Hand-over note: fisheries research station, after the visit

The station watches fish round cages, nets and spawning grounds. Propellers scare the fish and catch in the netting, so they want an unmanned underwater vehicle in the shape of a swordfish, with bill, back hump, side wings and crescent tail fin. It swims untethered by beating its tail. We would build 20 a year.

What they need:
- Depth 30 m, in sea water. They also use it in freshwater reservoirs and must be able to change over without opening anything watertight.
- Cruise at about 1 m/s for 5 hours on a charge. It must steer, dive and climb.
- At most 2.2 m long, 1.9 m across the wings and 0.8 m high, to fit their boat. At most 50 kg in air.
- It is launched with two slings and stored in a cradle. They want a smooth outside, with no handles and no cables showing.
- Charging overnight (10 hours), loading missions and reading logs must not need a screw undone.
- Anyone beside it must be able to stop it by hand. If it is stopped or loses power, it must come up by itself.
- At the surface it must find its position by satellite and report it by radio.
- It carries their forward echo sounder, which is 54 mm across and 88 mm long, with an M16 stem at the back. The sounder needs a clear view ahead.

Our shop is the usual one for small-run marine equipment: machining, sheet metal, welding, printing, routing and electronics assembly. Outside suppliers cast, forge, mould, extrude, form tube, make rubber parts, grind, coat and heat-treat.

# The design

**It has to weigh what it displaces**

At 30 m the sea presses with 1,025 × 9.81 × 30 = 0.30 MPa. The obvious hull is a sealed skin, but the body from x 400 to x 1,175 alone encloses about 54 l. That gives some 55 kg of lift before tail and wings are counted, and the limit is 50 kg. Its tall oval section is also a poor shape against pressure. So the skin floods, and only what must stay dry is sealed.

Apart from the drives, the dry parts are two round cabins, 201 mm across: 224 long for the battery and 240 for the electronics. One long tube would save two end caps. But the wing drives reach from the flanks almost to the centreline at x 734, so they need the 115 mm bay between the cabins. The tubes are 6061, turned to a wall of 3.25 mm. Hoop stress is 0.30 × 100.5 / 3.25 = 9 MPa.

The remaining lift comes from 42 routed pieces of closed-cell PVC foam of 80 kg/m³, about 12 l by estimate. Hollow skins could do the same work until one leaked, so all prints are solid.

It displaces 43.9 l, or 45.0 kg of sea water, and I aim at 44.7 kg, to be 0.3 kg light. A mass estimate can't hit that, so ten steel plates of 0.2 kg (in water) hang on studs in two open belly wells. Fresh water takes away 43.9 × 0.025 = 1.1 kg of lift, and removing the five aft plates gives back 1.0 kg.

**Swimming, diving and holding an angle**

A single tail hinge ties the fin's angle to its sideways position, while a swimming fin needs the two out of step. Two joints would allow that. With a third, the first joint, which swings the most water, moves only 7° each way at cruise. Taking 4 kg m² about it, 7° at 0.6 Hz needs 4 × 0.122 × 3.77² = 7 N m for that motion alone, and 15° would need twice as much. The axes lie 167 mm apart, with ranges of ±25, ±30 and ±35°.

The fin has about 0.075 m². At a lift coefficient of 1 and 1.2 m/s it gives 55 N, which I place at x 1,800. The torques are:

- T1: 55 × 0.61 = 34 N m, against 24 rated and 54 peak.
- T2: 55 × 0.443 = 24 N m, against 24 and 54.
- T3: 55 × 0.276 = 15 N m, against 14 and 40.

This load is therefore a hard stroke and not a steady state. Cruise should take 20, 15 and 9 N m rms, an estimate still to be tested.

For diving, a glider's buoyancy pump would add a sealed moving volume and works slowly. Two wings tilt ±45° instead, together to dive and against each other to roll. Each has 0.13 m², so 120 N corresponds to about 1.35 m/s at a lift coefficient of 1. That load acts 25 mm behind the axis and needs 3 N m, against 10 rated. Stalled at a steep tilt, it moves back to about mid-chord, 72 mm behind, and needs 8.6.

Wings do nothing at rest, so the 3.7 kg battery and its carriage slide ±25 mm. With the centre of mass 12 mm below the centre of lift, that tilts the fish by atan(3.7 × 25 / (45 × 12)), about 10° each way. A lead-screw stepper rated at 100 N moves the battery, and its screw holds without current. Even nose-down the battery pulls only 36 N.

**Five motors under water**

Tendons from a dry hull would need a moving seal for each, and their lengths would change at every joint. I seal each drive separately, in one layout: a 66 mm square 6061 case, a frameless motor, a reducer, and two PTFE lip seals on a hard-chromed 19 mm track.

The tail reverses all day, so it gets bought strain wave sets of 80 to 1, without backlash. The larger motor gives 0.42 × 80 = 34 N m before losses, and I rate it at 24. The wings move slowly and accept planetary sets of 216 to 1.

In the tail the weakest section of the 316 shaft is its 13.94 mm square. At 54 N m it sees about 96 MPa in shear, and it yields near 118. The screwed joint between shaft and reducer holds by friction, about 57 N m by an estimate still to be tested. Both margins are thin, so the controller limits current, and a sleeved post in an arc slot stops each joint about 4° past its range. A slit 6061 arm pinches the square; below, an idler pin carries the second arm.

At the wing, 120 N acts 302 mm outside the 18 mm stub's root. That is 36 N m and 64 MPa. But people will lift by the wings and could drop the fish: 220 N near a tip is about 140 N m, or 245 MPa in the stub. In 316 it would yield near 205, so wing shafts and spars are duplex steel 2205, with a yield of about 450. The two 6004 bearings sit 39.5 mm apart and carry about 1.0 and 1.1 kN.

**Skin, fins and frame at twenty a year**

Laminated or thermoformed skins would be lighter, but the lands, nut slots and screw bosses would have to be bonded into each one. Printed ASA has them in one piece and needs no mould. It is 3.5 mm thick over most of the hull, then painted. The upper and lower fairings come in two lengths each, with joints at x 778 and x 734.

The wings are routed from ABS and the caudal fin from acetal sheet. The bill is turned from polycarbonate. Four 12.7 mm square 6061 rails carry laser-cut ring frames, a bow frame and a 12.7 mm tail bulkhead. Cases, arms and fin clamps are milled; caps, heads and shafts are turned. The link cheeks are laser-cut 5052.

The echo sounder sits in a 56 mm recess above the bill. The aerial stands on a mast inside the hump, above the line of the back.

**Power, cables and the stop**

The bought pack holds 25.2 × 30 = 756 Wh. At 140 W that lasts 5.4 hours. The charge, data and key fittings share a finger well beside the hump. Pulling the key opens a relay and a transistor in series, either of which cuts the drives.

Each drive has its own polyurethane cable with a plug at the electronics cabin. The cables to the second and third joints cross the tail axes between clamps, so their length hardly changes as the tail bends.

**Building it and getting back in**

Drives and cabins are closed and leak-tested on the bench. Lower rails, lower ring halves, the wing drives, the first tail drive and the low floats go together first, then the lower fairings. The cabins drop in through the open back, and upper ring halves and rails are screwed on from above. Tail links, covers and fin follow, then nose, wings and upper fairing. The plates are set in a pool.

For service the upper fairing lifts off with its floats and bares the plugs. Once the upper rails and ring halves are unscrewed, either cabin comes out upwards, the battery's after sliding 16 mm aft, with nose, wings and belly left on. A drive's shaft seals come off from outside in their housing.

**Check against the visit**

- Length 1,926, span 1,712, height 694 mm, against 2,200, 1,900 and 800: met, also at about 2,000 long with the larger pack.
- Mass 45 kg, but about 48 with the larger pack and longer hull, against 50: to be weighed.
- 30 m: met for strength. The tubes' thinner ends see 0.30 × 100.5 / 2.4 = 13 MPa and the 8 mm cap plates about 41, of some 240, and the tubes buckle only above 5 MPa of pressure. The seals are to be tested.
- 1 m/s: to be tested. At 0.6 Hz it must gain 1.67 m a beat, 0.87 of its length, which is a lot. This target is the most likely to be missed. If it is, the beat must quicken, which takes a stronger T1 drive, more current and a pack still larger than the one reckoned below.
- Steering, diving and climbing: the torques suffice on paper; to be tested.
- 5 hours: missed for now. At 140 W a new pack lasts 5.4, so an aged one may fall short. The wiring is reckoned for 7.5 A to the five drives, or 189 W, and at that the pack lasts only 4 hours. To be tested. The pack must grow to at least 189 × 5 / 25.2 = 37.5 Ah, plus a reserve for ageing and electronics. That means a second layer of cells and some 75 mm more cabin, which lifts 2.4 kg and so carries them; bow frame and wing drives leave no room, so the hull must grow too, to about 2.0 m and 48 kg.
- Sea and fresh water: met on paper, with plates changed from outside.
- Overnight charge: missed with the larger pack. 30 Ah at 4 A is 7.5 hours plus the taper, but 37.5 Ah is 9.4, and the reserve comes on top. So the larger pack must charge faster, which takes a bigger fuse than the present 5 A and, above 6 A, other sockets.
- Charging and data without a screw undone: met, by two sockets in the open finger well.
- Stop by hand: met, as pulling the key on the back cuts all five drives.
- Rising by itself: 3 N of lift gives roughly 0.1 m/s, so about five minutes from 30 m. In fresh water only about 0.2 kg of lift is left, and it rises more slowly. What the foam loses to pressure and soaking comes off that, and must be worked out from its maker's data. To be tested. There is no drop weight, and a flooded cabin would sink it, so after a leak the need is missed. To offset the 6 l of air in the control cabin, steel and foam would add over 7 kg and break the 50 kg. So the five fore plates, 1 kg in water, must let go when the battery fails or at the first sign of a leak; that can outrun only a slow leak, and is to be tested. The catch, which has to open without current, is still to be worked out.
- Position and radio report at the surface: one aerial unit does both, but only about 0.3 l stands out of the water, 0.2 l in fresh. How far the aerial clears it is to be worked out, and reception and radio range tested.
- Slings: met, under the belly bosses at x 480 and x 1,080. The centre of mass, near x 900, lies between them, and the aft sling's 0.7 × 441 = 309 N puts under 1 MPa on its two bosses.
- Cradle: not drawn yet; its pads belong under the eight belly bosses.
- Smooth outside: there are no handles, but the target is missed for cables. Those to the second and third tail drives can be seen from the side, in the openings at the first two joints. A rubber sleeve must close each opening, and its drag on the joint has to be measured. The fore ballast studs stand 2 mm proud: the droppable stack must end flush, and until then the cradle must clear them.
- Echo sounder: met. Its 54 mm fit the 56 mm recess, which is set for 88 mm of length and the M16 stem, and the bill's tip stays at least 24° below its axis.
- Fish and netting: there is no propeller, but drive noise, and snagging at wings and joints, are to be tested.

The wings are no handholds. Their stubs withstand a lift near the tip, but the wing can still turn under the hand, since 220 N at mid-chord acts some 108 mm behind its axis and the drive has no brake. So both wings must have "Do not lift here" stencilled in black on the paint, above and below, near the tip; the model lacks this yet.

Some weak spots stay open. The wings have no hard stop, and about 0.5° of play each way; they need a stop pin and reducers with less backlash. The wing rotors' bearings are shut in without a shim, in a stack that scatters by 0.08 mm, so one must be added to measure. Some screws bear straight on plastic and need washers. The first two tail covers have 0.3 mm of room under their lower arms, so some prints will need easing by hand until that channel is deepened.

**Still open**

The model below has none of these changes yet.

- Before release: droppable fore plates, larger pack with its longer hull and faster charging, joint sleeves, wing stencils, the cradle, cures for the weak spots, and all the sums and tests named above. The speed test is run with the sleeves on, and decides on T1's drive and the pack's final size.

design.py (build123d, millimetres) builds the pieces and their assembly, and ends with product, the parts list, where each made piece names the folder of its shop programs. Its other words: bodies: what moves as one, the first standing still; joins: how the copies of a body hold; joints: a tree, each at 0 in the pose drawn; couples: gears, screws, belts and cables; order: each copy with the way it comes from, and how far; show: about six seconds of the product at work; yearly: how many are made in a year; spec: the ratings, loads, sizes and flows of such a product; drives: what moves each axis; balances: it walks, flies, swims or balances; harnesses: wires and cables with their ends, holds and runs, cut to length; tolerances: datums, sizes and fits that matter, by piece. Part 1 of 4:

FILE: design.py
"""Swordfish-shaped underwater vehicle: two tilting wings, a three-joint tail and a sliding battery."""

import math
from collections import namedtuple
from functools import cache

from build123d import *


INCH = 25.4
AXIS_HEIGHT = 347  # of the hull's axis; all other heights count from that axis, and x from the bill's tip

# ---- Skin. Rows: x, half width, keel, back, widest line, fullness above and below it (2 is an ellipse)
HULL_ROWS = [(250, 29, -56, 2, -27, 2, 2), (275, 37, -64, 19, -25, 2, 2), (295, 48, -74, 50, -20, 2, 2), (312, 60, -85, 88, -14, 2, 2),
             (330, 73, -98, 117, -8, 2, 2.1), (360, 93, -117, 149, -2, 2, 2.25), (400, 110, -130, 167, 0, 2.05, 2.4), (450, 119, -141, 179, 0, 2, 2.35),
             (520, 127, -151, 190, 0, 2, 2.3), (620, 135, -160, 199, 0, 2, 2.3), (720, 139, -165, 202, 0, 2, 2.3), (820, 140, -165, 200, 0, 2, 2.3),
             (920, 137, -161, 190, 0, 2, 2.3), (1020, 127, -152, 171, 0, 1.95, 2.25), (1100, 113, -143, 153, 0, 1.9, 2.2), (1175, 96, -134, 137, 0, 1.8, 2.15)]
TAIL_ROWS = [(1170, 70, -122, 135, 0, 1.9, 1.9), (1340, 64, -110, 118, 0, 1.9, 1.9), (1500, 57, -101, 101, 0, 1.9, 2), (1630, 49, -91, 89, 0, 2, 2.1),
             (1690, 43, -80, 79, 0, 2.1, 2.2), (1738, 37, -66, 66, 0, 2.3, 2.3)]
TAIL_TIP = (1770, 22, -44, 44, 0, 2.6, 2.6)
BILL_Z = -27
BILL_RADII = [(5, 4.5), (50, 6), (100, 9), (150, 13.5), (200, 19.5), (250, 29)]
HUMP_ROWS = [(165, 540, 860, 52), (190, 550, 835, 43), (205, 557, 790, 37), (225, 570, 742, 31), (245, 584, 706, 25), (262, 598, 680, 19), (273, 611, 660, 12), (278, 626, 642, 4)]  # height, front, rear, half width
HUMP_BLEND = 20
WING_X, WING_Z = 734, -34
WING_ROOT, WING_TIP = 158, 856
ROOT_LEAD, ROOT_CHORD, TIP_LEAD, TIP_CHORD = 646, 256, 789, 118
WING_THICKNESS, WING_EDGE = 0.12, 1.6  # NACA 0012 with a blunt trailing edge
TAIL_X, LINK = 1190, 167  # first tail axis, and from each axis to the next
TAIL_AXES = [TAIL_X + k * LINK for k in range(3)]
FIN_ROWS = [(0, 1630, 1854, 15), (24, 1634, 1854, 14.5), (48, 1668, 1855, 12.5), (72, 1728, 1857, 10), (96, 1756, 1860, 9.5), (150, 1774, 1870, 8.5), (200, 1790, 1884, 7.5),
            (250, 1813, 1902, 6.5), (300, 1850, 1919, 5), (330, 1881, 1926, 3.5), (342, 1897, 1924, 2.5), (347, 1908, 1919, 2)]  # height, leading edge, trailing edge, thickness
FIN_ROOT = 10  # thickness between the clamps

# ---- Fairing
WALL, RIM, RIM_WIDTH, SEAM = 3.5, 9, 4, 0.1
BILL_END, NOSE_END, STERN_START, STERN_END = 250, 400, 1130, 1175
BILL_NUT_SEAT = BILL_END + 23  # a whole number of layers
HUMP_VENT = (632, 0, 266)  # lets the air out to starboard as the fairing floods
BACK_JOINT, BELLY_JOINT = 778, WING_X  # each half of the fairing is printed in two lengths
SPLIT_Z, LAND_Z, LAND_TOP, NUT_Z, SEAT_Z = 68, 49, 112, 55, 76  # the fairing's split, and the thick land with its screws
FLANK_X = [462 + 66 * k for k in range(10)]
BOW_X, BOW_SCREWS = 415, [(46, 138), (83, 96)]  # offset, and height of the frame under it
BRIDGE_X, BRIDGE_SCREWS = 1102, [-56, 0, 56]
LID_BOSS = 6  # under each of those screw heads
TAB_END, TAB_Y, TAB_Z, TAB_SCREW_X, TAB_SCREWS = 446, 108, (-21, 39), 432, [24, -6]
LUG_Y, LUG_SCREW_X, LUG_SCREWS = 80, 1165, [-6, -36]
BELLY_SCREWS = [480, 680, 845, 1080]  # their bosses bear on the cradle; two slings under the first and the last lift it, and the wings are no handholds
DRAINS = [450, 620, 1000, 1105]
PANEL_PORTS, PANEL_Y, PANEL_WELL = {"data": 684, "key": 714, "charge": 744}, 61, 40  # in a finger well on the back, to starboard of the hump
HATCH = (470, 1047, 204.8)  # front, rear and width of the opening that the cabins are lifted through
SONAR_X, SONAR_Z, SONAR_SEAT, RECESS = 308, 137, 396, 56
DISC_D, DISC_BORE, DISC_Y, DISC_T, DISC_PCD = 120, 40, 141, 8, 100
COVERS = [(1180, 1338, 33, 1276, 80, 66), (1347, 1503, 31, 1443, 75, 60), (1512, 1626, 29, 1604, 68, 53)]  # tip, rear, flats, end of the flats, top of the window ahead and behind
WINDOW_SILL, WINDOW_CORNER = -67, 8
BAND_NOTCH = (70, 62)  # across and high: a shallow notch in each side of the last band
CORE_WALL, BAND_CORE_T, WEDGE_CORE_T = 3, 35, 50  # skin round the foam in the first two covers, and its depth in band and wedges
END_CORE = [(1631, 69), (1690, 58), (1736, 43), (1745, 28)]  # upper half of the foam in the tail ends
FIN_BOLT_X, FIN_BOLT_Z, FIN_BOLT_PCD, END_SCREW_X, TIP_SCREW_X = 1656, -7, 30, 1710, 1760

# ---- Frame
RAIL, RAIL_Y = INCH / 2, 28.7
BEAM_HEIGHT, BEAM_LENGTH = 1.125 * INCH, 164
CASE_NOSE = 45  # from a drive's axis to its mounting face
RAIL_Z = CASE_NOSE - WING_Z + BEAM_HEIGHT  # inner faces of the rails
RAIL_MID, RAIL_OUT = RAIL_Z + RAIL / 2, RAIL_Z + RAIL
BULKHEAD_T, BULKHEAD_X = INCH / 2, TAIL_X - CASE_NOSE
RAIL_START, RAIL_END = BOW_X + RAIL / 2, BULKHEAD_X - BULKHEAD_T
UPPER_RAIL, BRIDGE_RAIL_SCREWS, BRIDGE_BOLT_Y = (BOW_X - 9, STERN_START - 3), [BRIDGE_X, BRIDGE_X + 16], 41  # the upper rails lift straight out
RING_X, RING_T, RING_R, RING_EAR, RING_SCREW_Y = [545, 640, 816, 974], 9.53, 111.5, 40, 109
LINER, LINER_FITTED = 3, 2.3  # the rings' ears close face to face; on the turned tubes the rubber is squeezed by 19 to 28%
STAY_Z, STAY_FOOT = 87, 80  # a stay ties each cabin's front cap to both upper rails, against sliding and rolling: its screws, and its lower edge
# Only cabins, drives and closed-cell foam float it; the prints are solid. It displaces 43.9 l and weighs 44.7 kg, 0.3 kg less than the sea water, and hangs level, 12 under its centre of lift.
# Each trim weight is 0.2 kg in water. The fore stack sets the pitch; the aft stack, under the centre of lift, sets the weight: its five plates come off for fresh water
WEIGHTS, WEIGHT, WEIGHT_STUD = {532: 5, 900: 5}, (80, 76, 4.76), {532: 40, 900: 50}  # plates at each station in sea water, their size, and the studs' lengths
WEIGHT_STUD_SEAT = {532: 8, 900: 10}  # the studs' depths in the rails, which leave two threads or more beyond each lock nut
PANEL_SCREWS, PANEL_POST = [694, 734], 30
MAST_X, MAST_TOP = 654, 205
FLOAT_T, FLOAT_GAP, FLOAT_CORNER, BOND = 48, 1.5, 8.2, 0.05

# ---- Pressure cabins
TUBE_STOCK, TUBE_WALL, TUBE_D, TUBE_BORE = 8 * INCH, INCH / 4, 201, 194.5  # as sold; it is turned and bored from end to end
RELIEF_D, RELIEF = 196.2, 8  # the O-rings pass the screw holes unsqueezed
BATTERY_X, CONTROL_X = 456, 795  # front faces
BATTERY_CABIN, CONTROL_CABIN = 224, 240
CAP_FLANGE, CAP_PLATE, CAP_LENGTH, CAP_BORE, CAP_SCREW_Z = 6, 8, 34, 168, -11
CAP_GROOVES, CAP_GROOVE_D, CAP_GROOVE_W, CAP_CORD = [-19.5, -27.5], 189, 4.2, 3.5
RIM_HOLES = [(-77, -44.5), (77, -44.5), (0, -89)]
BATTERY_PORTS = {"power": (-15, 68), "trim": (15, 68)}
FORE_PORTS = {"power": (-62, 28), "trim": (62, 28), "port wing": (-34, 36), "starboard wing": (34, 36), "sonar": (-14, 70), "aerial": (14, 70), "vent": (0, 30)}
AFT_PORTS = {"T1": (-25, 14), "T2": (-18, 62), "T3": (18, 62), "depth": (25, 14), "relief": (0, 32), "data": (41, 61), "key": (55, 41), "charge": (66, 19)}
PROBE_D, PROBE_T, PROBE_AT = 8, 3, (9, -90.5)  # a leak probe stands on the floor at each end of each cabin
ANODE, ANODE_SCREWS, CAP_ANODE_Z = (42, 14, 6), (-15, 15), -87
PENETRATOR_HEAD, SOCKET_HEAD, PENETRATOR_STEM = 14, 10, 15
STEM_SOCKET = (8, 7)  # M8 receptacle at the foot of each fitting of the service panel; it passes the hole and the M10 nut
TRAY_Z, TRAY_T, TRAY_WIDTH, TRAY_LENGTH, STANDOFF = -30, 1.9, 170, 168, 8
TRAY_X, TRAY_LEAD_HOLE = CONTROL_X + CONTROL_CABIN - CAP_LENGTH, (-18, 4.5, 10)
POWER_BOARD, POWER_AT, POWER_HOLES = (150, 76), (914, -43), [(x, y) for x in (-70, 0, 70) for y in (-33, 33)]
NAV_BOARD, NAV_AT, NAV_HOLES = (72, 80), (871, 41), [(x, y) for x in (-31, 31) for y in (-35, 35)]
COMPUTER_AT, COMPUTER_HOLES = (953, 42), [(x, y) for x in (-39, 19) for y in (-24.5, 24.5)]
ETHERNET_AT = (42, 18, 9.5)  # mouth of the computer's RJ45 socket
PCB = 1.6
PACK_D, PACK_LENGTH, PACK_FLAT, CARRIAGE_LENGTH, PACK_SCREWS = 190, 78, -42, 79, [(x, y) for x in (-64, -14) for y in (-21, 21)]
SLIDE_Z, ROD_Y, ROD_D, TRIM_TRAVEL, SPACER, SHEET = -54, 35, 5 * INCH / 16, 25, 10, 3.04
STEPPER_X = BATTERY_X + BATTERY_CABIN - CAP_LENGTH - SPACER
COLLAR_D, COLLAR_W = 16, 8  # DIN 705
NUT_FACE = SHEET + COLLAR_W + TRIM_TRAVEL  # from the stepper's flange, at mid travel
ROD_START, ROD_SEAT, ROD_PLATE_T = STEPPER_X - NUT_FACE - CARRIAGE_LENGTH - TRIM_TRAVEL, 8, 5
NEMA_HOLES = [(x, y) for x in (-15.5, 15.5) for y in (-15.5, 15.5)]  # NEMA 17

# ---- Sealed drive: z along the output, from the joint between case and head
CASE, CASE_CORNER, CASE_BORE, TONGUE = 66, 7, 60, 44
TAIL_STACK, SHORT_STACK = 14, 8
TAIL_CASE, WING_CASE = 72 + TAIL_STACK, 72 + SHORT_STACK
CORNERS = [(x * (CASE / 2 - CASE_CORNER), y * (CASE / 2 - CASE_CORNER)) for x in (-1, 1) for y in (-1, 1)]
REDUCER_TOP, REDUCER_SEAT, STATOR_SEAT = -8, -36, -45
INNER_PCD = 54  # of the reducer's screws and dowel, and the board's screws
DIAMOND_D, DIAMOND_SHANK, DIAMOND_HEAD, DIAMOND_LAND, DIAMOND_WAIST = 3, 5, 5, 1, 2.4  # the case's bore centres a wing reducer's ring, and one diamond pin clocks it
BOARD_DEPTH, PORT_DEPTH, VENT_Z = 18.5, 12.5, -42.5  # the first two from the lid's end
MAGNET_GAP = 2.5  # from the board, over the encoder chip
TONGUE_X, TONGUE_SCREWS, TONGUE_DOWELS, DOWEL_D, DOWEL_DEPTH = -39.5, [-23, -36, -49, -68], [-7, -79], 5, 7.5
HEAD_FLANGE, LID_FLANGE, SPIGOT, CORD, GROOVE_D, GROOVE_Z, GROOVE_W = 8, 5, 7, 2, 56.8, 3.5, 2.65
SQUARE, SQUARE_END, SEAL_W, RETAINER_T, FIRST_BEARING = 14, -17, 4, 2.5, -4
WING_SQUARE = SQUARE - 0.1  # it slides into the reducer's carrier
TAIL_SQUARE, TAIL_FLAT_BAND = SQUARE - 0.06, 0.015  # its flats are held close, so that the arm's hub pinches it without yielding
TRACK, SEAL_D, SEALS = 19, 27, 2  # the ground, hard-chromed track lies under the bearing seats; grease fills the room between the two lips
OUTPUT_BORE, RING_SHOULDER, BOSS_D, END_PLAY = 42, 39, 58, 0.15  # H7; the output's bearings go in from outside, onto a shoulder, and the seal housing shuts them in
HOUSING_FLANGE, HOUSING_SPIGOT, HOUSING_PCD, HOUSING_CORD, HOUSING_GROOVE = 5, 4.5, 49, 1.5, (39.6, -2.3, 2)  # it comes off with both seals, and the drive stays in place
BEARING_PLATE_T, BEARING_PLATE_BORE = 1, 13.5  # under the circular spline; it holds the rotor's bearings against the wave generator's pull of 64 N
SPLINE_SEAT, SPLINE_T = REDUCER_SEAT + BEARING_PLATE_T, 6.5  # strain wave set, size 17: ring 60 h7, with twelve screws
CUP_TOP, CUP_BOSS, CUP_BOSS_T, CUP_PILOT, CUP_PCD, CUP_ROOM, CUP_RING_T = SPLINE_SEAT + 27.9, 27.2, 3.5, 10, 19, 46, 2.5  # its cup: pilot 10 H7, with six screws
CUP_SCREW_D, CUP_SCREW_LENGTH, CUP_THREAD_DEPTH = 5, 16, 11.5  # they carry the joint's reversing torque by friction
GENERATOR_TOP, ROTOR_THREAD = REDUCER_SEAT + 9.5, (6, 0.75)  # a nut clamps the generator and both inner rings against the rotor's shoulder
ROD_BUSH = (4.5, 5, 3.05)  # outside, length and bore; it centres the encoder rod in the rotor's end
ENCODER_ROD_D, ROD_STUD, ROD_SLOT = 3, (2, 5), (1.2, 1)  # the rod screws into the output shaft, and comes out with its magnet from the lid's end
Output = namedtuple("Output", "shaft width gap collar")  # a collar on the shaft lies between its two bearings
TAIL_OUT = Output(30, 7, 1.5, 33)  # 6806
WING_OUT = Output(20, 12, 27.5, 25)  # 6004
WING_DRIVE_Y = 87
MOUNT_HOLES = [(y, z) for y in ANODE_SCREWS for z in (-15, RAIL_Y - WING_DRIVE_Y)]
STUB_D, STUB, STUB_SCREWS, SPAR_D, SPAR = 18, 54, [28, 41], 7 * INCH / 8, 150  # the screws sit where the stub's bending has died down
STUB_SLOT, SPAR_PIN, SPAR_PIN_Z = 6.5, 22, STUB - 3.2  # a cross pin in the spar lies in a slot of the stub, and carries the torque

# ---- Tail links: x from the joint's axis
DRIVE_Z = 26
ARM_TOP, ARM_BOTTOM, UPPER_ARM_T, LOWER_ARM_T = 63.5, -74, 13.5, 8
HUB_R, FOOT_X, ARM_END, ARM_SCREWS, JAW_X = 16, 46, 80, [53, 72], 106
PINCH_X, PINCH_NOSE, PINCH_HALF, SLIT = -14.5, -20, 18, 1.5  # the upper arm's hub is slit at a corner of its square and screwed shut
SCREW_RISE = 54  # of the cheek screws, above and below the fin bolts' centre
STOP_R, STOP_POST, STOP_D, STOP_HEIGHT, STOP_MARGIN, IDLER_D, IDLER_SEAT = 20, 9, 12, 7.5, 3, 10, 12
TAIL_RANGES, WING_RANGE = [25, 30, 35], 45
CLAMP_X, CLAMP, CLAMP_SCREW_Y, CABLE_Y, CABLE_D = 52, (12, 40, 5), 15, 7, 5.7
CLAMP_STATIONS = [BULKHEAD_X - BULKHEAD_T / 2, *(x + CLAMP_X for x in TAIL_AXES[:2])]
PITCH = {2: 0.4, 2.5: 0.45, 3: 0.5, 4: 0.7, 5: 0.8, 6: 1, 8: 1.25, 10: 1.5}
UP, DOWN, AFT, FORE, STARBOARD, PORT = (0, 0, 1), (0, 0, -1), (1, 0, 0), (-1, 0, 0), (0, 1, 0), (0, -1, 0)
SIDES = (-1, 1)
CUT = Mode.SUBTRACT


def between(rows, x):
    """The row at x, on smooth curves through the rows that never overshoot them."""
    k = max(0, min(len(rows) - 2, sum(r[0] <= x for r in rows) - 1))
    rates = [[(v - u) / (b[0] - a[0]) for u, v in zip(a, b)] for a, b in zip(rows, rows[1:])]
    slopes = [rates[0], *([2 * p * q / (p + q) if p * q > 0 else 0 for p, q in zip(a, b)] for a, b in zip(rates, rates[1:])), rates[-1]]
    h = rows[k + 1][0] - rows[k][0]
    t = (x - rows[k][0]) / h
    return [(1 + 2 * t) * (1 - t) ** 2 * a + t * (1 - t) ** 2 * h * p + t * t * (3 - 2 * t) * b + t * t * (t - 1) * h * q
            for a, b, p, q in zip(rows[k], rows[k + 1], slopes[k], slopes[k + 1])]


def inset(rows, x, wall=0):
    """The row at x of the surface that lies a wall's thickness inside."""
    row, ahead, behind = (between(rows, x + d) for d in (0, -4, 4))
    for i, way in ((1, -1), (2, 1), (3, -1)):
        row[i] += way * wall * math.hypot(1, (behind[i] - ahead[i]) / 8)
    return row


def flank(rows, x, z, wall=0):
    """Half width at a station and height."""
    _, half, keel, back, mid, above, below = inset(rows, x, wall)
    reach, n = (back - mid, above) if z > mid else (mid - keel, below)
    return half * max(0, 1 - (abs(z - mid) / reach) ** n) ** (1 / n)


def rib(x, half, keel, back, mid, above, below):
    """One egg-shaped section."""
    points = []
    for k in range(24):
        s, c = math.sin(k * math.pi / 12), -math.cos(k * math.pi / 12)
        reach, n = (back - mid, above) if c > 0 else (mid - keel, below)
        r = (abs(s) ** n + abs(c) ** n) ** (-1 / n)
        points.append(Vector(x, half * r * s, mid + reach * r * c))
    return Wire([Edge.make_spline(points, periodic=True, parameters=list(range(25)))])


def stations(rows, start, end, step):
    """Stations at even distances along the back."""
    fine = [start + (end - start) * k / 400 for k in range(401)]
    run = [0]
    for a, b in zip(fine, fine[1:]):
        run.append(run[-1] + math.hypot(b - a, (between(rows, b)[3] - between(rows, a)[3]) / 2))
    count = max(3, round(run[-1] / step))
    return [fine[min(range(401), key=lambda i: abs(run[i] - run[-1] * k / count))] for k in range(count + 1)]


@cache
def hull(start, end, wall=0):
    step = 16 if start < 390 else 40
    return Solid.make_loft([rib(*inset(HULL_ROWS, x, wall)) for x in stations(HULL_ROWS, start, end, step)])


@cache
def tail(start, end):
    return Solid.make_loft([rib(*between(TAIL_ROWS, x)) for x in stations(TAIL_ROWS, start, end, 30)])


@cache
def hump(wall=0):
    """Teardrop waterlines, blunt ahead."""
    lines = []
    for z, front, rear, half in HUMP_ROWS[:-1] if wall else HUMP_ROWS:
        front, rear, half = front + 1.4 * wall, rear - 2.6 * wall, half - 1.1 * wall
        turns = [k * math.pi / 10 for k in range(20)]
        points = [Vector((front + rear) / 2 + (rear - front) / 2 * math.cos(t), half * math.sin(t) * (1 - 0.3 * math.cos(t)) / 1.04, z) for t in turns]
        lines.append(Wire([Edge.make_spline(points, periodic=True, parameters=list(range(21)))]))
    return Solid.make_loft(lines)


def inside(rows, x, wall):
    """The section at x that lies a wall's thickness inside the skin, laid flat."""
    return Plane.YZ.offset(x).to_local_coords(Face(rib(*inset(rows, x, wall))))


def foil(share, thickness, edge):
    """Half thickness of a four-digit section at a share of its chord."""
    return 5 * thickness * (0.2969 * math.sqrt(share) - 0.126 * share - 0.3516 * share ** 2 + 0.2843 * share ** 3 - 0.1036 * share ** 4) + share * edge / 2


def foil_section(plane, lead, chord, thickness, edge):
    shares = [(k / 14) ** 2 for k in range(15)]
    side = [(lead + chord * s, foil(s, thickness, edge)) for s in shares]
    points = [plane.from_local_coords(p) for p in side[::-1] + [(x, -y) for x, y in side[1:]]]
    return Face(Wire([Edge.make_spline(points, parameters=list(range(29))), Edge.make_line(points[-1], points[0])]))


# ---- Features that many pieces use

Drilling = namedtuple("Drilling", "at way d depth kind sink", defaults=("drill", 0))  # kind: drill, flat, ream, tap (blind) or thread (through)


def block(x, y, z):
    return Solid.make_box(*(abs(b - a) for a, b in (x, y, z)), Plane((min(x), min(y), min(z))))


def peg(at, way, d, length):
    return Solid.make_cylinder(d / 2, length, Plane(at, z_dir=way))


def both(size):
    return -size / 2, size / 2


def circle_of(pcd, count, start=0):
    return [(pcd / 2 * math.cos(math.radians(start + 360 * k / count)), pcd / 2 * math.sin(math.radians(start + 360 * k / count))) for k in range(count)]


def outline(points, plane=Plane.XY, radius=0):
    """A face through the corners, facing the way the plane does."""
    if sum(a[0] * b[1] - a[1] * b[0] for a, b in zip(points, [*points[1:], points[0]])) < 0:
        points = points[::-1]
    face = Face(Wire.make_polygon(points))
    return plane * (face.fillet_2d(radius, face.vertices()) if radius else face)


def mirrored(half):
    return [*half, *((-u, v) for u, v in half[::-1] if u)]


def hexagon(flats, plane=Plane.XY):
    return outline(circle_of(flats / math.cos(math.pi / 6), 6), plane)


def turned(profile, mode=Mode.ADD):
    """Revolves corners (diameter, z) about z."""
    revolve(outline([(d / 2, z) for d, z in profile], Plane.XZ), Axis.Z, mode=mode)


def drill(holes):
    tools = []
    for h in holes:
        tool = peg(h.at, h.way, h.d, h.depth)
        if h.kind == "tap":
            tool = tool.fuse(peg(h.at, h.way, h.d - PITCH[h.d], h.depth + 2 * PITCH[h.d]))
        if h.sink:
            tool = tool.fuse(Solid.make_cone(h.sink / 2, h.d / 4, (h.sink - h.d / 2) / 2, Plane(h.at, z_dir=h.way)))
        tools.append(tool)
    add(tools, mode=CUT)


def counterbored(seat, way, d, head, grip, out=40):
    """A screw's hole, from the face under its head."""
    return [Drilling(tuple(Vector(seat) - Vector(way) * out), way, head, out, "flat"), Drilling(seat, way, d, grip)]


# ---- Skin

def flank_screws():
    return [(x, side * (round(flank(HULL_ROWS, x, SEAT_Z)) - 7)) for x in FLANK_X for side in SIDES]


def end_screws():
    """The upper fairing's screws into the frame: x, y and the height that each boss stands on."""
    return [(BOW_X, side * y, z) for y, z in BOW_SCREWS for side in SIDES] + [(BRIDGE_X, y, RAIL_Z) for y in BRIDGE_SCREWS]


def lands():
    """The thick strips along the split."""
    xs = [FLANK_X[0] - 14, *FLANK_X[1:-1], FLANK_X[-1] + 14]
    strips = []
    for side in SIDES:
        inner = [Vector(x, side * (flank(HULL_ROWS, x, SEAT_Z) - 15.5), LAND_Z) for x in xs]
        back = Wire.make_polygon([inner[-1], (xs[-1], side * 170, LAND_Z), (xs[0], side * 170, LAND_Z), inner[0]], close=False)
        strips.append(Solid.extrude(Face(Wire([Edge.make_spline(inner), *back.edges()])), (0, 0, LAND_TOP - LAND_Z)))
    return strips


def fairing(start, end, heights, bosses, humped=False):
    """One length of the hull's shell, with a rim inside each end."""
    with BuildPart() as room:
        add(hull(NOSE_END - 5, STERN_END + 5, WALL))
        if humped:
            add(hump(WALL))
        add(block((start + RIM_WIDTH, end - RIM_WIDTH), both(400), (heights[0] - 2, heights[1] + 2)), mode=Mode.INTERSECT)
        add(hull(NOSE_END - 8, STERN_END + 8, RIM) & block((start - 2, end + 2), both(400), (heights[0] - 3, heights[1] + 3)))
        add(bosses, mode=CUT)
    with BuildPart() as shell:
        add(hull(NOSE_END - 2, STERN_END + 2))
        if heights[1] > SPLIT_Z:
            add(hump())
            fillet(shell.edges(Select.NEW), HUMP_BLEND)
        add(block((start + SEAM / 2, end - SEAM / 2), both(400), heights), mode=Mode.INTERSECT)
        add(room.part, mode=CUT)
    return shell.part


def joint_dowels():
    return [(side * 121, 84) for side in SIDES]


def upper_fairing(start, end):
    ends = [s for s in end_screws() if start < s[0] < end]
    pads = [block((x + 9, x + FLOAT_T - 9), (side * (float_width(starts) + BOND), side * 160), (LAND_Z + 1, LAND_TOP - 1))
            for starts in BACK_FLOATS.values() for x in starts for side in SIDES if start - FLOAT_T < x < end]  # the floats are bonded between them
    with BuildPart() as shell:
        add(fairing(start, end, (SPLIT_Z, 300), lands() + pads + [peg(s, UP, 16, 80) for s in ends], start == NOSE_END))
        drill([h for x, y in flank_screws() if start < x < end for h in counterbored((x, y, SEAT_Z), DOWN, 6.6, 11, 10, 60)])
        drill([h for x, y, z in ends for h in counterbored((x, y, z + LID_BOSS), DOWN, 6.6, 11, LID_BOSS, 60)])
        seats = [(x, y, SEAT_Z) for x, y in flank_screws() if start < x < end] + [(x, y, z + LID_BOSS) for x, y, z in ends if abs(y) > 60]
        mouth = outline(mirrored([(5.5, 0.5), (5.5, 40)]), Plane.XZ, 5)  # opens the counterbores' thin outer lips
        add([Solid.extrude(Pos(seat) * mouth, (0, seat[1] / 5, 0)) for seat in seats], mode=CUT)
        drill([Drilling((BACK_JOINT - 6.5, y, z), AFT, 4.1, 13) for y, z in joint_dowels()])
        if start == NOSE_END:
            add([block((BOW_X - 3, BOW_X + 2), (side * 21, side * 33), (150, 190)) for side in SIDES], mode=CUT)  # air slots
            drill([Drilling(HUMP_VENT, (0, 0.8, 0.6), 5, 25)])
            with BuildSketch(Plane.XY.offset(RAIL_OUT + PANEL_POST)) as well:
                with Locations((PANEL_PORTS["key"], PANEL_Y)):
                    RectangleRounded(PANEL_PORTS["charge"] - PANEL_PORTS["data"] + PANEL_WELL, PANEL_WELL, 12)
            extrude(amount=90, mode=CUT)
            extrude(Pos(0, -1, 9) * well.sketch, 35, dir=(0, 1, 1), mode=CUT)  # squares off the well's outer lip
    return shell.part


def make_upper_fairing_fore():
    return upper_fairing(NOSE_END, BACK_JOINT)


def make_upper_fairing_aft():
    return upper_fairing(BACK_JOINT, STERN_START)


def tab_zone(side, play=0):
    """Where a tab of the nose lies in the lower fairing."""
    corners = [(NOSE_END - 1, TAB_Y - 7 - play), (TAB_SCREW_X - 8 + play, TAB_Y - 3), (TAB_SCREW_X - 6 + play, TAB_Y), (TAB_END + play, TAB_Y), (TAB_END + play, 140), (NOSE_END - 1, 140)]
    return Solid.extrude(outline([(x, side * y) for x, y in corners], Plane.XY.offset(TAB_Z[0] - play)), (0, 0, TAB_Z[1] - TAB_Z[0] + 2 * play))


def wing_plane(side, y):
    return Plane((WING_X, side * y, WING_Z), AFT, (0, side, 0))


def lower_fairing(start, end):
    feet = [(x, side * RAIL_Y, -RAIL_OUT) for x in BELLY_SCREWS if start < x < end for side in SIDES]
    doubler = [(NOSE_END - 5, TAB_Y - 12), (TAB_SCREW_X - 6, TAB_Y - 5.2), (TAB_END + 8, TAB_Y - 5.2), (TAB_END + 45, 140), (NOSE_END - 5, 140)]
    bosses = [peg(f, DOWN, 18, 60) for f in feet] + [peg((WING_X, side * (DISC_Y - 19), WING_Z), (0, side, 0), DISC_D + 32, 30) for side in SIDES]
    hatch = [block(HATCH[:2], both(HATCH[2]), (0, 200))] + [block((x - RING_T / 2 - 1.5, x + RING_T / 2 + 1.5), both(320), (0, 200)) for x in RING_X]
    bosses += [land.cut(*hatch) for land in lands()]
    if start == NOSE_END:
        bosses += [Solid.extrude(outline([(x, side * y) for x, y in doubler], Plane.XY.offset(TAB_Z[0] - 6)), (0, 0, LAND_Z - TAB_Z[0] + 10)) for side in SIDES]
    with BuildPart() as pads:  # flat seats for the root discs
        add([Solid.make_cone(DISC_D / 2 + 23, DISC_D / 2 + 1, 36, wing_plane(side, DISC_Y - 36).rotated((0, 15, 0))) for side in SIDES])
        add(hull(NOSE_END - 5, STERN_END + 5, WALL / 2), mode=CUT)
        add(block((start + SEAM / 2, end - SEAM / 2), both(400), both(400)), mode=Mode.INTERSECT)
    with BuildPart() as shell:
        add(fairing(start, end, (-200, SPLIT_Z), bosses))
        add(pads.part)
        row = [(x, y) for x, y in flank_screws() if start < x < end]
        drill([Drilling((x, y, SPLIT_Z), DOWN, 6.6, SPLIT_Z - LAND_Z) for x, y in row])
        add([block((x - 5.2, x + 5.2), (y - math.copysign(6, y), y * 1.3), (NUT_Z - 0.4, NUT_Z + 5.2)) for x, y in row], mode=CUT)  # slots for ISO 4032 M6 nuts
        drill([h for x, y, z in feet for h in counterbored((x, y, z - 6), UP, 5.5, 10, 6, 50)])
        drill([Drilling((x, 0, -180), UP, 12, 55) for x in DRAINS if start < x < end])
        with BuildSketch(Plane.XY.offset(-RAIL_OUT)):  # the trim weights' well, which also drains the hull
            with Locations([(x, 0) for x in WEIGHTS if start < x < end]):
                RectangleRounded(WEIGHT[0] + 3, WEIGHT[1] + 3, 9.5)
        extrude(amount=-60, mode=CUT)
        for side in SIDES:
            seat = wing_plane(side, DISC_Y).location
            add([seat * peg((0, 0, 1), DOWN, BOSS_D + 2, 30)] + [seat * peg((x, y, 1), DOWN, 5.5, 17) for x, y in circle_of(DISC_PCD, 6)], mode=CUT)
            pocket = block((DISC_PCD / 2 - 5, DISC_D / 2 + 12), both(8.4), (-11, -6)).fuse(block((DISC_D / 2 + 2, DISC_D / 2 + 12), both(8.4), (-11, 2)))
            add([seat * Rot(0, 0, 60 * k) * pocket for k in range(6)], mode=CUT)  # slots for ISO 4032 M5 nuts
            if start == NOSE_END:
                add(tab_zone(side, 0.4), mode=CUT)
                drill([Drilling((TAB_SCREW_X, side * TAB_Y, z), (0, -side, 0), 5, 8) for z in TAB_SCREWS])
    return shell.part


def make_lower_fairing_fore():
    return lower_fairing(NOSE_END, BELLY_JOINT)


def make_lower_fairing_aft():
    return lower_fairing(BELLY_JOINT, STERN_START)


def recess(width, end):
    return peg((end, 0, SONAR_Z), FORE, width, 120).fuse(block((end - 120, end), both(width), (SONAR_Z, 220))).clean()


def make_nose_fairing():
    with BuildPart() as room:
        add(hull(BILL_NUT_SEAT, NOSE_END - RIM_WIDTH, WALL + 0.5))
        add(hull(NOSE_END - 8, STERN_END + 8, RIM) & block((NOSE_END - 6, NOSE_END + 1), both(400), both(400)))
        add(recess(RECESS + 2 * WALL, NOSE_END + 2), mode=CUT)
        add([block((NOSE_END - 30, NOSE_END + 2), (side * (TAB_Y - 10), side * 140), (TAB_Z[0] - 6, TAB_Z[1] + 6)) for side in SIDES], mode=CUT)
    with BuildPart() as nose:
        add(hull(BILL_END, TAB_END + 4))
        add(block((0, NOSE_END - SEAM / 2), both(400), both(400)).fuse(*(tab_zone(side) for side in SIDES)), mode=Mode.INTERSECT)
        add(room.part, mode=CUT)
        add(recess(RECESS, SONAR_SEAT), mode=CUT)
        drill([Drilling((SONAR_SEAT, 0, SONAR_Z), AFT, 16.5, 6), Drilling((BILL_END, 0, BILL_Z), AFT, 8.5, 24), Drilling((BILL_END, 0, BILL_Z), AFT, 36.3, 10.5, "flat")])
        drill([Drilling((312, 0, 110), DOWN, 9, 60)])  # flood holes
        with BuildSketch(Plane.XZ):
            with Locations((320, -8)):
                Ellipse(7, 5)
        extrude(amount=90, both=True, mode=CUT)
        drill([h for side in SIDES for z in TAB_SCREWS for h in counterbored((TAB_SCREW_X, side * (TAB_Y + 3), z), (0, -side, 0), 4.5, 9, 4, 12)])
    return nose.part


BILL_PILOT = [(34, BILL_END + 10), (36, BILL_END + 9), (36, BILL_END)]
BILL_THREAD = Drilling((0, 0, BILL_END + 10), DOWN, 8, 17, "tap")


def bill_flank():
    """From the tip to the root, in the plane y = 0."""
    points = [(r, x) for x, r in BILL_RADII]
    with BuildLine(Plane.XZ) as line:
        RadiusArc((0, 0), points[0], -5)
        Spline(*points)
    return line.wire()


def make_bill():
    side = bill_flank()
    back = Wire.make_polygon([(BILL_RADII[-1][1], 0, BILL_END), *((d / 2, 0, z) for d, z in BILL_PILOT[::-1]), BILL_THREAD.at, (0, 0, 0)], close=False)
    with BuildPart() as bill:
        revolve(Face(Wire([*side.edges(), *back.edges()])), Axis.Z)
        drill([BILL_THREAD])
    return bill.part


def make_stern_fairing():
    with BuildPart() as room:
        add(hull(NOSE_END - 5, STERN_END + 5, WALL) & block((STERN_START - 2, STERN_END - WALL), both(400), both(400)))
        add([block((LUG_SCREW_X - 12, STERN_END), (side * LUG_Y, side * 130), (LUG_SCREWS[1] - 11, LUG_SCREWS[0] + 11)) for side in SIDES], mode=CUT)
    with BuildPart() as stern:
        add(hull(NOSE_END - 2, STERN_END + 2) & block((STERN_START + SEAM / 2, STERN_END), both(400), both(400)))
        add(room.part, mode=CUT)
        with BuildSketch(Plane.YZ.offset(STERN_END)):
            RectangleRounded(CASE + 6, 172, 8)
        extrude(amount=-6, mode=CUT)
        drill([h for side in SIDES for z in LUG_SCREWS for h in counterbored((LUG_SCREW_X, side * (LUG_Y + 6), z), (0, -side, 0), 6.6, 11, 6)])
    return stern.part


def tail_cover(k):
    """A thick sleeve: a wedge above and below the joint, two flats with a window, and a full band behind."""
    tip, rear, flats, ramp, lintel, window = COVERS[k]
    axis, width = TAIL_AXES[k], (CASE if k < 2 else 2 * flats) + 3
    with BuildPart() as cover:
        add(tail(tip - 4, rear))
        for side in SIDES:
            plan = outline([(tip - 9, -side), (tip, -side), (tip, side * 3), (tip + 32, side * flats), (ramp, side * flats), (ramp + 42, side * (flats + 56)), (tip - 9, side * (flats + 56))])
            extrude(plan.fillet_2d(16, [v for v in plan.vertices() if abs(v.X - tip - 32) < 0.1]), 200, both=True, mode=CUT)
        for end, across in ((rear + 5, width), (ramp + 0.75 * (width / 2 + 1.5 - flats), width + 3)):  # the second cut blunts the band's front edges
            opening = block((tip - 5, end), both(across), (WINDOW_SILL, window))
            add(opening.fillet(WINDOW_CORNER, opening.edges().filter_by(Axis.X).group_by(Axis.Z)[-1]) if k < 2 else opening, mode=CUT)
        add(block((tip - 5, rear + 5), both(TONGUE + 2 * SHEET + 0.8), cover_channel(k)), mode=CUT)
        add(block((tip - 5, axis + 40), both(CASE + 2), (0, lintel)), mode=CUT)
        seat, way, grip = cover_screw(k)
        drill(counterbored(seat, tuple(-Vector(way)), 5.5, 10, grip, 60))
        if k < 2:
            extrude(Plane.YZ.offset(rear + 1) * inside(TAIL_ROWS, rear, CORE_WALL), BAND_CORE_T + 1, FORE, mode=CUT)
            add([place * Solid.extrude(wedge_core_outline(k), (0, 0, WEDGE_CORE_T + 1)) for place in wedge_core_places(k)], mode=CUT)
        else:
            add(block((ramp, rear + 5), *map(both, BAND_NOTCH)), mode=CUT)
    return cover.part


def wedge_core_outline(k, play=0):
    """It fits the upper wedge and the lower alike."""
    _, rear, flats, *_ = COVERS[k]
    skin, wall = inside(TAIL_ROWS, rear, CORE_WALL + 0.5 + play), CORE_WALL + play
    with BuildSketch() as section:
        add(skin if k else Rot(0, 0, 180) * skin)
        with Locations((0, wall - cover_channel(k)[0])):
            Rectangle(2 * (flats - wall), 60, align=(Align.CENTER, Align.MIN), mode=Mode.INTERSECT)
    return section.face()


def wedge_core_places(k):
    return [Plane.YZ.offset(COVERS[k][1] - BAND_CORE_T - WEDGE_CORE_T).location * Rot(0, 0, turn) for turn in (0, 180)]


def cover_channel(k):
    return (ARM_BOTTOM - 0.3, ARM_TOP + 2 * CLAMP[2]) if k < 2 else (ARM_BOTTOM, ARM_TOP + 0.3)


def cover_screw(k):
    """Its seat, the way it comes from, and its grip; the last cover is screwed from below."""
    x = TAIL_AXES[k] + CLAMP_X
    return ((x, 0, ARM_TOP + 22), UP, 22) if k < 2 else ((x, 0, ARM_BOTTOM - 12), DOWN, 12)


def make_first_tail_cover():
    return tail_cover(0)


def make_second_tail_cover():
    return tail_cover(1)


def make_third_tail_cover():
    return tail_cover(2)


def fin_bolts():
    return [(FIN_BOLT_X + x, FIN_BOLT_Z + z) for x, z in circle_of(FIN_BOLT_PCD, 4)]


def end_core_outline():
    return outline(END_CORE + [(x, -z) for x, z in END_CORE[::-1]], radius=4)


def tail_end(side):
    start, inward, clamp_y = COVERS[2][1] + 0.3, (0, -side, 0), TONGUE / 2 + SHEET
    with BuildPart() as half:
        add(tail(start, TAIL_ROWS[-1][0]) & block((start - 1, 1800), (side * SEAM / 2, side * 80), both(300)))
        add(Solid.make_loft([rib(*TAIL_ROWS[-1]), rib(*TAIL_TIP)]) & block((start, 1800), (side * SEAM / 2, side * 80), both(300)))
        add(block((start - 1, END_SCREW_X + 11), (0, side * clamp_y), (FIN_BOLT_Z - 27, FIN_BOLT_Z + 27)), mode=CUT)
        extrude(Plane.XZ * end_core_outline(), clamp_y, (0, side, 0), mode=CUT)
        slot = [(start - 1, 40), (1665, 60), (1682, 68), (1682, 90), (1800, 90)]
        extrude(outline(slot + [(x, -z) for x, z in slot[::-1]], Plane.XZ), FIN_ROOT / 2 + 0.1, both=True, mode=CUT)
        drill([Drilling((x, side * 60, z), inward, 12, 40) for x, z in fin_bolts()])
        drill(counterbored((END_SCREW_X, side * (clamp_y + 6), FIN_BOLT_Z), inward, 5.5, 10, 7) + [Drilling((TIP_SCREW_X, side * 40, 0), inward, 4.5, 40)])
        if side < 0:
            drill([Drilling((TIP_SCREW_X, -15, 0), PORT, 8.5, 30, "flat")])
        else:
            extrude(hexagon(7.3, Plane((TIP_SCREW_X, 15, 0), AFT, STARBOARD)), 30, mode=CUT)
    return half.part


def make_port_tail_end():
    return tail_end(-1)


def make_starboard_tail_end():
    return tail_end(1)


@cache
def fin_blade():
    heights = [*range(0, 108, 12), *range(108, 300, 16), 300, 312, 322, 330, 337, 342, 345, 347]
    rows = [between([(-FIN_ROWS[1][0], *FIN_ROWS[1][1:]), *FIN_ROWS], z) for z in heights]
    rows = [(-z, *rest) for z, *rest in rows[:0:-1]] + rows
    return Solid.make_loft([foil_section(Plane.XY.offset(z), lead, trail - lead, t - 0.4, 1.2).outer_wire() for z, lead, trail, t in rows])


def fin_holes():
    return [Drilling((x, FIN_ROOT / 2, z), PORT, d, FIN_ROOT) for x, z, d in [(*b, 5.5) for b in fin_bolts()] + [(TIP_SCREW_X, 0, 4.5)]]


def make_caudal_fin():
    with BuildPart() as fin:
        add(fin_blade())
        add(block((1600, 2000), both(FIN_ROOT), both(800)), mode=Mode.INTERSECT)
        drill(fin_holes())
    return fin.part


def wing_holes(side):
    return [Drilling((0, 0, 0), (0, side, 0), 22.5, SPAR + 1)] + [Drilling((0, side * y, -16), UP, 10, 10) for y in STUB_SCREWS]


def wing_blade(side):
    ends = ((0, ROOT_LEAD, ROOT_CHORD), (side * (WING_TIP - WING_ROOT), TIP_LEAD, TIP_CHORD))
    return Solid.make_loft([foil_section(Plane.XZ.offset(-y), lead - WING_X, chord, chord * WING_THICKNESS, WING_EDGE).outer_wire() for y, lead, chord in ends], True)


def wing(side):
    with BuildPart() as blade:
        add(wing_blade(side))
        drill(wing_holes(side))
    return blade.part


def make_port_wing():
    return wing(-1)


def make_starboard_wing():
    return wing(1)


SPAR_WALL = 2.5
SPAR_HOLES = [Drilling((SPAR_D / 2, 0, z), FORE, 5.5, 7) for z in STUB_SCREWS] + [Drilling((0, 0, 0), UP, STUB_D, STUB + 2, "ream")]
SPAR_HOLES += [Drilling((0, SPAR_D / 2, SPAR_PIN_Z), PORT, DOWEL_D, SPAR_D + 2, "ream")]


def make_wing_spar():
    with BuildPart() as spar:
        with BuildSketch():
            Circle(SPAR_D / 2)
            Circle(SPAR_D / 2 - SPAR_WALL, mode=CUT)
        extrude(amount=SPAR)
        drill(SPAR_HOLES)
    return spar.part


DISC_OUTSIDE = [(DISC_D - 2, DISC_T), (DISC_D, DISC_T - 1), (DISC_D, 0)]
DISC_INSIDE = [(BOSS_D + 1.4, 0), (BOSS_D + 0.4, 0.5), (BOSS_D + 0.4, DISC_T - 2), (DISC_BORE, DISC_T - 2), (DISC_BORE, DISC_T)]  # the recess takes the seal housing
DISC_HOLES = [h for x, y in circle_of(DISC_PCD, 6) for h in counterbored((x, y, 2.5), DOWN, 5.5, 9.5, 2.5, DISC_T - 2.5)]


def make_root_disc():
    with BuildPart() as disc:
        turned(DISC_OUTSIDE + DISC_INSIDE)
        drill(DISC_HOLES)
    return disc.part


# ---- Frame

STAY_X, RAIL_SEAT = [x - RING_T / 2 for x in (BATTERY_X, CONTROL_X)], 2 * RAIL_Y + RAIL + 2


def rail_holes(way):
    """way: 1 for an upper rail, -1 for a lower one."""
    face, inward = way * RAIL / 2, (0, 0, -way)
    sunk = RING_X + ([BOW_X, *STAY_X, *BRIDGE_RAIL_SCREWS] if way > 0 else [WING_X + x for x in sorted({y for y, _ in MOUNT_HOLES})])
    holes = [Drilling((x, 0, face), inward, 5.5, RAIL, sink=11.2) for x in sunk]
    holes += [Drilling((x, 0, face), inward, 5, RAIL, "thread") for x in ([MAST_X, *PANEL_SCREWS] if way > 0 else [*BELLY_SCREWS, *WEIGHTS])]
    return holes + [Drilling((x, 0, 0), along, 6, 15, "tap") for x, along in ((RAIL_START, AFT), (RAIL_END, FORE)) if way < 0]


def rail_span(way):
    return UPPER_RAIL if way > 0 else (RAIL_START, RAIL_END)


def rail(way):
    start, end = rail_span(way)
    with BuildPart() as bar:
        with BuildSketch(Plane.YZ.offset(start)):
            Rectangle(RAIL, RAIL)
        extrude(amount=end - start)
        drill(rail_holes(way))
    return bar.part


def make_upper_rail():
    return rail(1)


def make_lower_rail():
    return rail(-1)


def ring_holes(upper):
    ears = [Drilling((s * RING_SCREW_Y, 0, RING_T / 2), STARBOARD, *((5.5, RING_EAR) if upper else (5, 12, "tap"))) for s in SIDES]
    return ears + [Drilling((s * RAIL_Y, RAIL_Z, RING_T / 2), PORT, 5, 12, "thread") for s in SIDES]


def ring_half(upper):
    """Half a ring frame; the pair is screwed shut round a cabin."""
    with BuildPart() as ring:
        with BuildSketch():
            Circle(RING_R)
            Rectangle(RAIL_SEAT, 2 * RAIL_Z)
            Rectangle(2 * RING_SCREW_Y + 11, 2 * RING_EAR)
            Circle(TUBE_D / 2 + LINER_FITTED, mode=CUT)
            Rectangle(300, RAIL_Z, align=(Align.CENTER, Align.MIN), mode=Mode.INTERSECT)
        extrude(amount=RING_T)
        drill(ring_holes(upper))
    return ring.part


def make_upper_ring_frame():
    return ring_half(True)


def make_lower_ring_frame():
    return ring_half(False)


STAY_HOLES = [Drilling((y, STAY_Z, RING_T), DOWN, 5.5, RING_T) for y in ANODE_SCREWS] + [Drilling((s * RAIL_Y, RAIL_Z, RING_T / 2), PORT, 5, 10, "tap") for s in SIDES]


def make_cabin_stay():
    with BuildPart() as stay:
        extrude(outline(mirrored([(RAIL_SEAT / 2, STAY_FOOT), (RAIL_SEAT / 2, RAIL_Z)]), radius=1), RING_T)
        drill(STAY_HOLES)
    return stay.part


BEAM_SCREWS = [s * (WING_DRIVE_Y + z) for s in SIDES for z in sorted({z for _, z in MOUNT_HOLES})]
BEAM_HOLES = [Drilling((0, y, 0), UP, 5.5, BEAM_HEIGHT) for y in BEAM_SCREWS]


def make_cross_beam():
    with BuildPart() as beam:
        add(block(both(RAIL), both(BEAM_LENGTH), (0, BEAM_HEIGHT)))
        drill(BEAM_HOLES)
    return beam.part


BRIDGE_LENGTH = 126
BRIDGE_BOLTS = [(s * BRIDGE_BOLT_Y, RAIL_Z - RAIL / 2) for s in SIDES]
BRIDGE_HOLES = ([Drilling((BRIDGE_X, y, RAIL), DOWN, 6, RAIL, "thread") for y in BRIDGE_SCREWS] + [Drilling((RAIL_END, y, RAIL / 2), FORE, 6, 15, "tap") for y, _ in BRIDGE_BOLTS]
                + [Drilling((x, s * RAIL_Y, RAIL), DOWN, 5, RAIL, "thread") for x in BRIDGE_RAIL_SCREWS for s in SIDES])


def make_stern_bridge():
    """A shelf on the bulkhead, for the upper rails and the upper fairing."""
    edge = [(BRIDGE_X - 7, BRIDGE_LENGTH / 2), (BRIDGE_X + 6, BRIDGE_LENGTH / 2), (RAIL_END, BRIDGE_BOLT_Y + 8), (RAIL_END, 20.5), (BRIDGE_X + 7, 20.5)]
    with BuildPart() as bridge:
        extrude(outline(edge + [(x, -y) for x, y in edge[::-1]], radius=2), RAIL)
        drill(BRIDGE_HOLES)
    return bridge.part


RAIL_ENDS = [(s * RAIL_Y, -RAIL_MID) for s in SIDES]
BOW_HOLES = ([Drilling((y, z, RAIL), DOWN, 6.6, RAIL) for y, z in RAIL_ENDS] + [Drilling((s * y, z, RAIL / 2), PORT, 6, 12, "tap") for y, z in BOW_SCREWS for s in SIDES]
             + [Drilling((s * RAIL_Y, RAIL_Z, RAIL / 2), PORT, 5, 14, "tap") for s in SIDES])


def make_bow_frame():
    (inner, high), (outer, low) = BOW_SCREWS
    with BuildPart() as frame:
        extrude(outline(mirrored([(38, -120), (outer + 6, -50), (outer + 6, low), (inner + 16, low), (inner + 7, low + 12), (inner + 7, high), (inner - 8, high), (inner - 8, RAIL_Z)]), radius=2), RAIL)
        extrude(outline(mirrored([(30, -103), (outer - 7, -44), (outer - 7, 66), (56, 84)]), radius=10), RAIL, mode=CUT)
        drill(BOW_HOLES)
    return frame.part


LUG = (26, 5 * INCH / 8, 1.75 * INCH)
LUG_Z, LUG_BOLTS, ANODE_Z = sum(LUG_SCREWS) / 2, (-7, 7), -92
LUG_HOLES = [Drilling((LUG_SCREW_X - BULKHEAD_X, LUG[1] / 2, z - LUG_Z), PORT, 6, LUG[1], "thread") for z in LUG_SCREWS] + [Drilling((0, 0, z), AFT, 5, 10, "tap") for z in LUG_BOLTS]

BULKHEAD_HOLES = ([Drilling((y, z, BULKHEAD_T), DOWN, 6.6, BULKHEAD_T) for y, z in RAIL_ENDS + BRIDGE_BOLTS]
                  + [Drilling((y, DRIVE_Z + z, BULKHEAD_T), DOWN, 5.5, BULKHEAD_T) for y, z in MOUNT_HOLES]
                  + [Drilling((s * (LUG_Y - LUG[1] / 2), LUG_Z + z, BULKHEAD_T), DOWN, 5.5, BULKHEAD_T) for s in SIDES for z in LUG_BOLTS]
                  + [Drilling((0, DRIVE_Z + z, BULKHEAD_T), DOWN, d, BULKHEAD_T) for z, d in ((PORT_DEPTH - TAIL_CASE, 27), (VENT_Z, 12))]
                  + [Drilling((0, ANODE_Z, BULKHEAD_T), DOWN, 6, BULKHEAD_T, "thread")]
                  + [Drilling((s * CLAMP_SCREW_Y, ARM_TOP, BULKHEAD_T / 2), PORT, 3, 7.5, "tap") for s in SIDES])


def make_tail_bulkhead():
    with BuildPart() as plate:
        extrude(outline(mirrored([(37, -120), (LUG_Y, -50), (LUG_Y, 20), (49, 110), (20.5, 110), (20.5, 80), (28, 80), (28, ARM_TOP)]), radius=3.5), BULKHEAD_T)
        for s in SIDES:
            extrude(outline([(s * y, z) for y, z in ((28, -98), (58, -50), (58, 20), (48, 50), (28, 50))], radius=7), BULKHEAD_T, mode=CUT)
        drill(BULKHEAD_HOLES)
    return plate.part


def make_stern_lug():
    with BuildPart() as lug:
        add(block((0, LUG[0]), both(LUG[1]), both(LUG[2])))
        drill(LUG_HOLES)
    return lug.part


def make_trim_weight():
    with BuildPart() as plate:
        with BuildSketch():
            RectangleRounded(*WEIGHT[:2], 8)
        extrude(amount=WEIGHT[2])
        drill([Drilling((0, s * RAIL_Y, 0), UP, 5.5, WEIGHT[2]) for s in SIDES])
    return plate.part


def make_service_panel():
    front, rear, inner, outer = PANEL_PORTS["data"] - 11, PANEL_PORTS["charge"] + 11, RAIL_Y - 7, PANEL_Y + 12
    with BuildPart() as panel:
        extrude(outline([(front, inner), (rear, inner), (rear, outer), (front, outer)], radius=4), SHEET)
        drill([Drilling((x, RAIL_Y, 0), UP, 5.5, SHEET) for x in PANEL_SCREWS] + [Drilling((x, PANEL_Y, 0), UP, 10.2, SHEET) for x in PANEL_PORTS.values()])
    return panel.part


def make_aerial_mast():
    with BuildPart() as mast:
        extrude(outline(mirrored([(RAIL_Y + 7, RAIL_OUT), (RAIL_Y + 7, RAIL_OUT + 6), (18, RAIL_OUT + 6), (10, MAST_TOP)]), Plane.YZ, 1.5), 9, both=True)
        drill([Drilling((0, s * RAIL_Y, RAIL_OUT), UP, 5.5, 6) for s in SIDES] + [Drilling((0, 0, MAST_TOP), DOWN, 6, 10)])
    return mast.part


# ---- Floats of closed-cell foam

BACK_FLOATS = {"Large float": [762, 823, 871], "Medium float": [490, 586, 919], "Small float": [981], "Bridge float": [1029]}  # front faces; they lift off with the upper fairing
LOW_FLOATS = {"Flank float": ([597, 660, 773, 821, 858, 895, 932], 37), "Quarter float": ([980], 60), "Stern float": ([1040], FLOAT_T), "Bulkhead float": ([1088], 38)}  # front faces, thickness
CABIN_ROOM = (103, -103, 98)  # its corners clear the caps' screws
TRANSOM_FLOAT_T, LINK_FLOAT_X, LINK_FLOAT_T = 25, 47.5, 28


def float_width(starts):
    return math.floor(min(flank(HULL_ROWS, x + d, SEAT_Z) for x in starts for d in (0, FLOAT_T))) - 17


def back_float(name):
    """An arch between cabin and fairing that fits at each of its stations, with a channel for rails and cables."""
    starts = BACK_FLOATS[name]
    narrowest = min((x + d for x in starts for d in (0, FLOAT_T)), key=lambda x: flank(HULL_ROWS, x, RAIL_OUT + 40))
    with BuildPart() as foam:
        with BuildSketch():
            add(inside(HULL_ROWS, narrowest, WALL + FLOAT_GAP))
            with Locations((0, SPLIT_Z + 1)):
                Rectangle(2 * float_width(starts), 200, align=(Align.CENTER, Align.MIN), mode=Mode.INTERSECT)
            Circle(TUBE_D / 2 + 3, mode=CUT)
            with Locations((9, 0)):
                RectangleRounded(2 * RAIL_Y + RAIL + 26, 2 * RAIL_OUT + 6, FLOAT_CORNER, mode=CUT)
        extrude(amount=FLOAT_T)
    return foam.part


def make_large_float():
    return back_float("Large float")


def make_medium_float():
    return back_float("Medium float")


def make_small_float():
    return back_float("Small float")


def make_bridge_float():
    return back_float("Bridge float")


def low_float(name, room, floor, corner, inner=RAIL_Y - RAIL / 2):
    """One side's flank and bilge, bonded on its lower rail. The room over it, of that half width, floor and corner, is open upward."""
    starts, thickness = LOW_FLOATS[name]
    with BuildPart() as foam:
        with BuildSketch():
            add(inside(HULL_ROWS, starts[-1] + thickness, WALL + FLOAT_GAP))
            add(outline([(inner, -200), (DISC_Y - 20, -200), (DISC_Y - 20, LAND_Z - 2), (inner, LAND_Z - 2)]), mode=Mode.INTERSECT)
            with Locations((0, floor)):
                RectangleRounded(2 * room, 400, corner, align=(Align.CENTER, Align.MIN), mode=CUT)
            with Locations((0, BOND - RAIL_Z)):
                RectangleRounded(2 * (RAIL_Y + FLOAT_CORNER) + RAIL, 100, FLOAT_CORNER, align=(Align.CENTER, Align.MAX), mode=CUT)
        extrude(amount=thickness)
    return foam.part


def make_flank_float():
    return low_float("Flank float", *CABIN_ROOM)


def make_quarter_float():
    return low_float("Quarter float", *CABIN_ROOM)


def make_stern_float():
    return low_float("Stern float", 76, -8, 25, 1)


def make_bulkhead_float():
    return low_float("Bulkhead float", 36, -66, FLOAT_CORNER)


def make_transom_float():
    with BuildPart() as foam:
        with BuildSketch():
            add(inside(HULL_ROWS, BULKHEAD_X + TRANSOM_FLOAT_T, WALL + FLOAT_GAP))
            with Locations((CASE / 2 + 4, RAIL_Z - RAIL)):
                Rectangle(100, 300, align=(Align.MIN, Align.MAX), mode=Mode.INTERSECT)
            with Locations((LUG_Y - LUG[1] - 2, LUG_Z)):
                RectangleRounded(60, LUG[2] + 10, FLOAT_CORNER, align=(Align.MIN, Align.CENTER), mode=CUT)
        extrude(amount=TRANSOM_FLOAT_T)
    return foam.part


def make_link_float():
    with BuildPart() as foam:
        with BuildSketch():
            RectangleRounded(TONGUE - 0.5, UPPER_FOOT - LOWER_FOOT - 2 * BOND, 2)
        extrude(amount=LINK_FLOAT_T)
    return foam.part


def band_core(k):
    rear, window, (floor, ceiling) = COVERS[k][1], COVERS[k][-1], cover_channel(k)
    with BuildPart() as foam:
        with BuildSketch():
            add(inside(TAIL_ROWS, rear, CORE_WALL + 0.3))
            add(outline(mirrored([(27, floor - 1), (CASE / 2 + 2, WINDOW_SILL), (CASE / 2 + 2, window - 2), (25, ceiling + 1)]), radius=5), mode=CUT)
        extrude(amount=BAND_CORE_T)
    return foam.part


def make_first_band_core():
    return band_core(0)


def make_second_band_core():
    return band_core(1)


def wedge_core(k):
    with BuildPart() as foam:
        extrude(wedge_core_outline(k, 0.3), WEDGE_CORE_T, UP)
    return foam.part


def make_first_wedge_core():
    return wedge_core(0)


def make_second_wedge_core():
    return wedge_core(1)


END_CORE_T = 19


def make_tail_end_core():
    with BuildPart() as foam:
        with BuildSketch():
            add(end_core_outline())
            offset(amount=-0.3)
            with Locations((END_SCREW_X + 11, FIN_BOLT_Z)):
                RectangleRounded(120, 54, 6, align=(Align.MAX, Align.CENTER), mode=CUT)
        extrude(amount=END_CORE_T)
    return foam.part


# ---- Pressure cabins

TUBE_MOUTH = [(RELIEF_D + 1, 0), (RELIEF_D, 0.5), (RELIEF_D, RELIEF), (TUBE_BORE, RELIEF + 2.3)]
CAP_SCREWS = circle_of(2, 4, 45)


def tube_holes(cabin):
    return [Drilling((x * TUBE_D / 2, y * TUBE_D / 2, z - CAP_FLANGE), (-x, -y, 0), 4.5, 6) for x, y in CAP_SCREWS for z in (-CAP_SCREW_Z, cabin + CAP_SCREW_Z)]


def cabin_tube(cabin):
    length = cabin - 2 * CAP_FLANGE
    with BuildPart() as tube:
        turned([(TUBE_D, length), (TUBE_D, 0), *TUBE_MOUTH, *((d, length - z) for d, z in TUBE_MOUTH[::-1])])
        drill(tube_holes(cabin))
    return tube.part
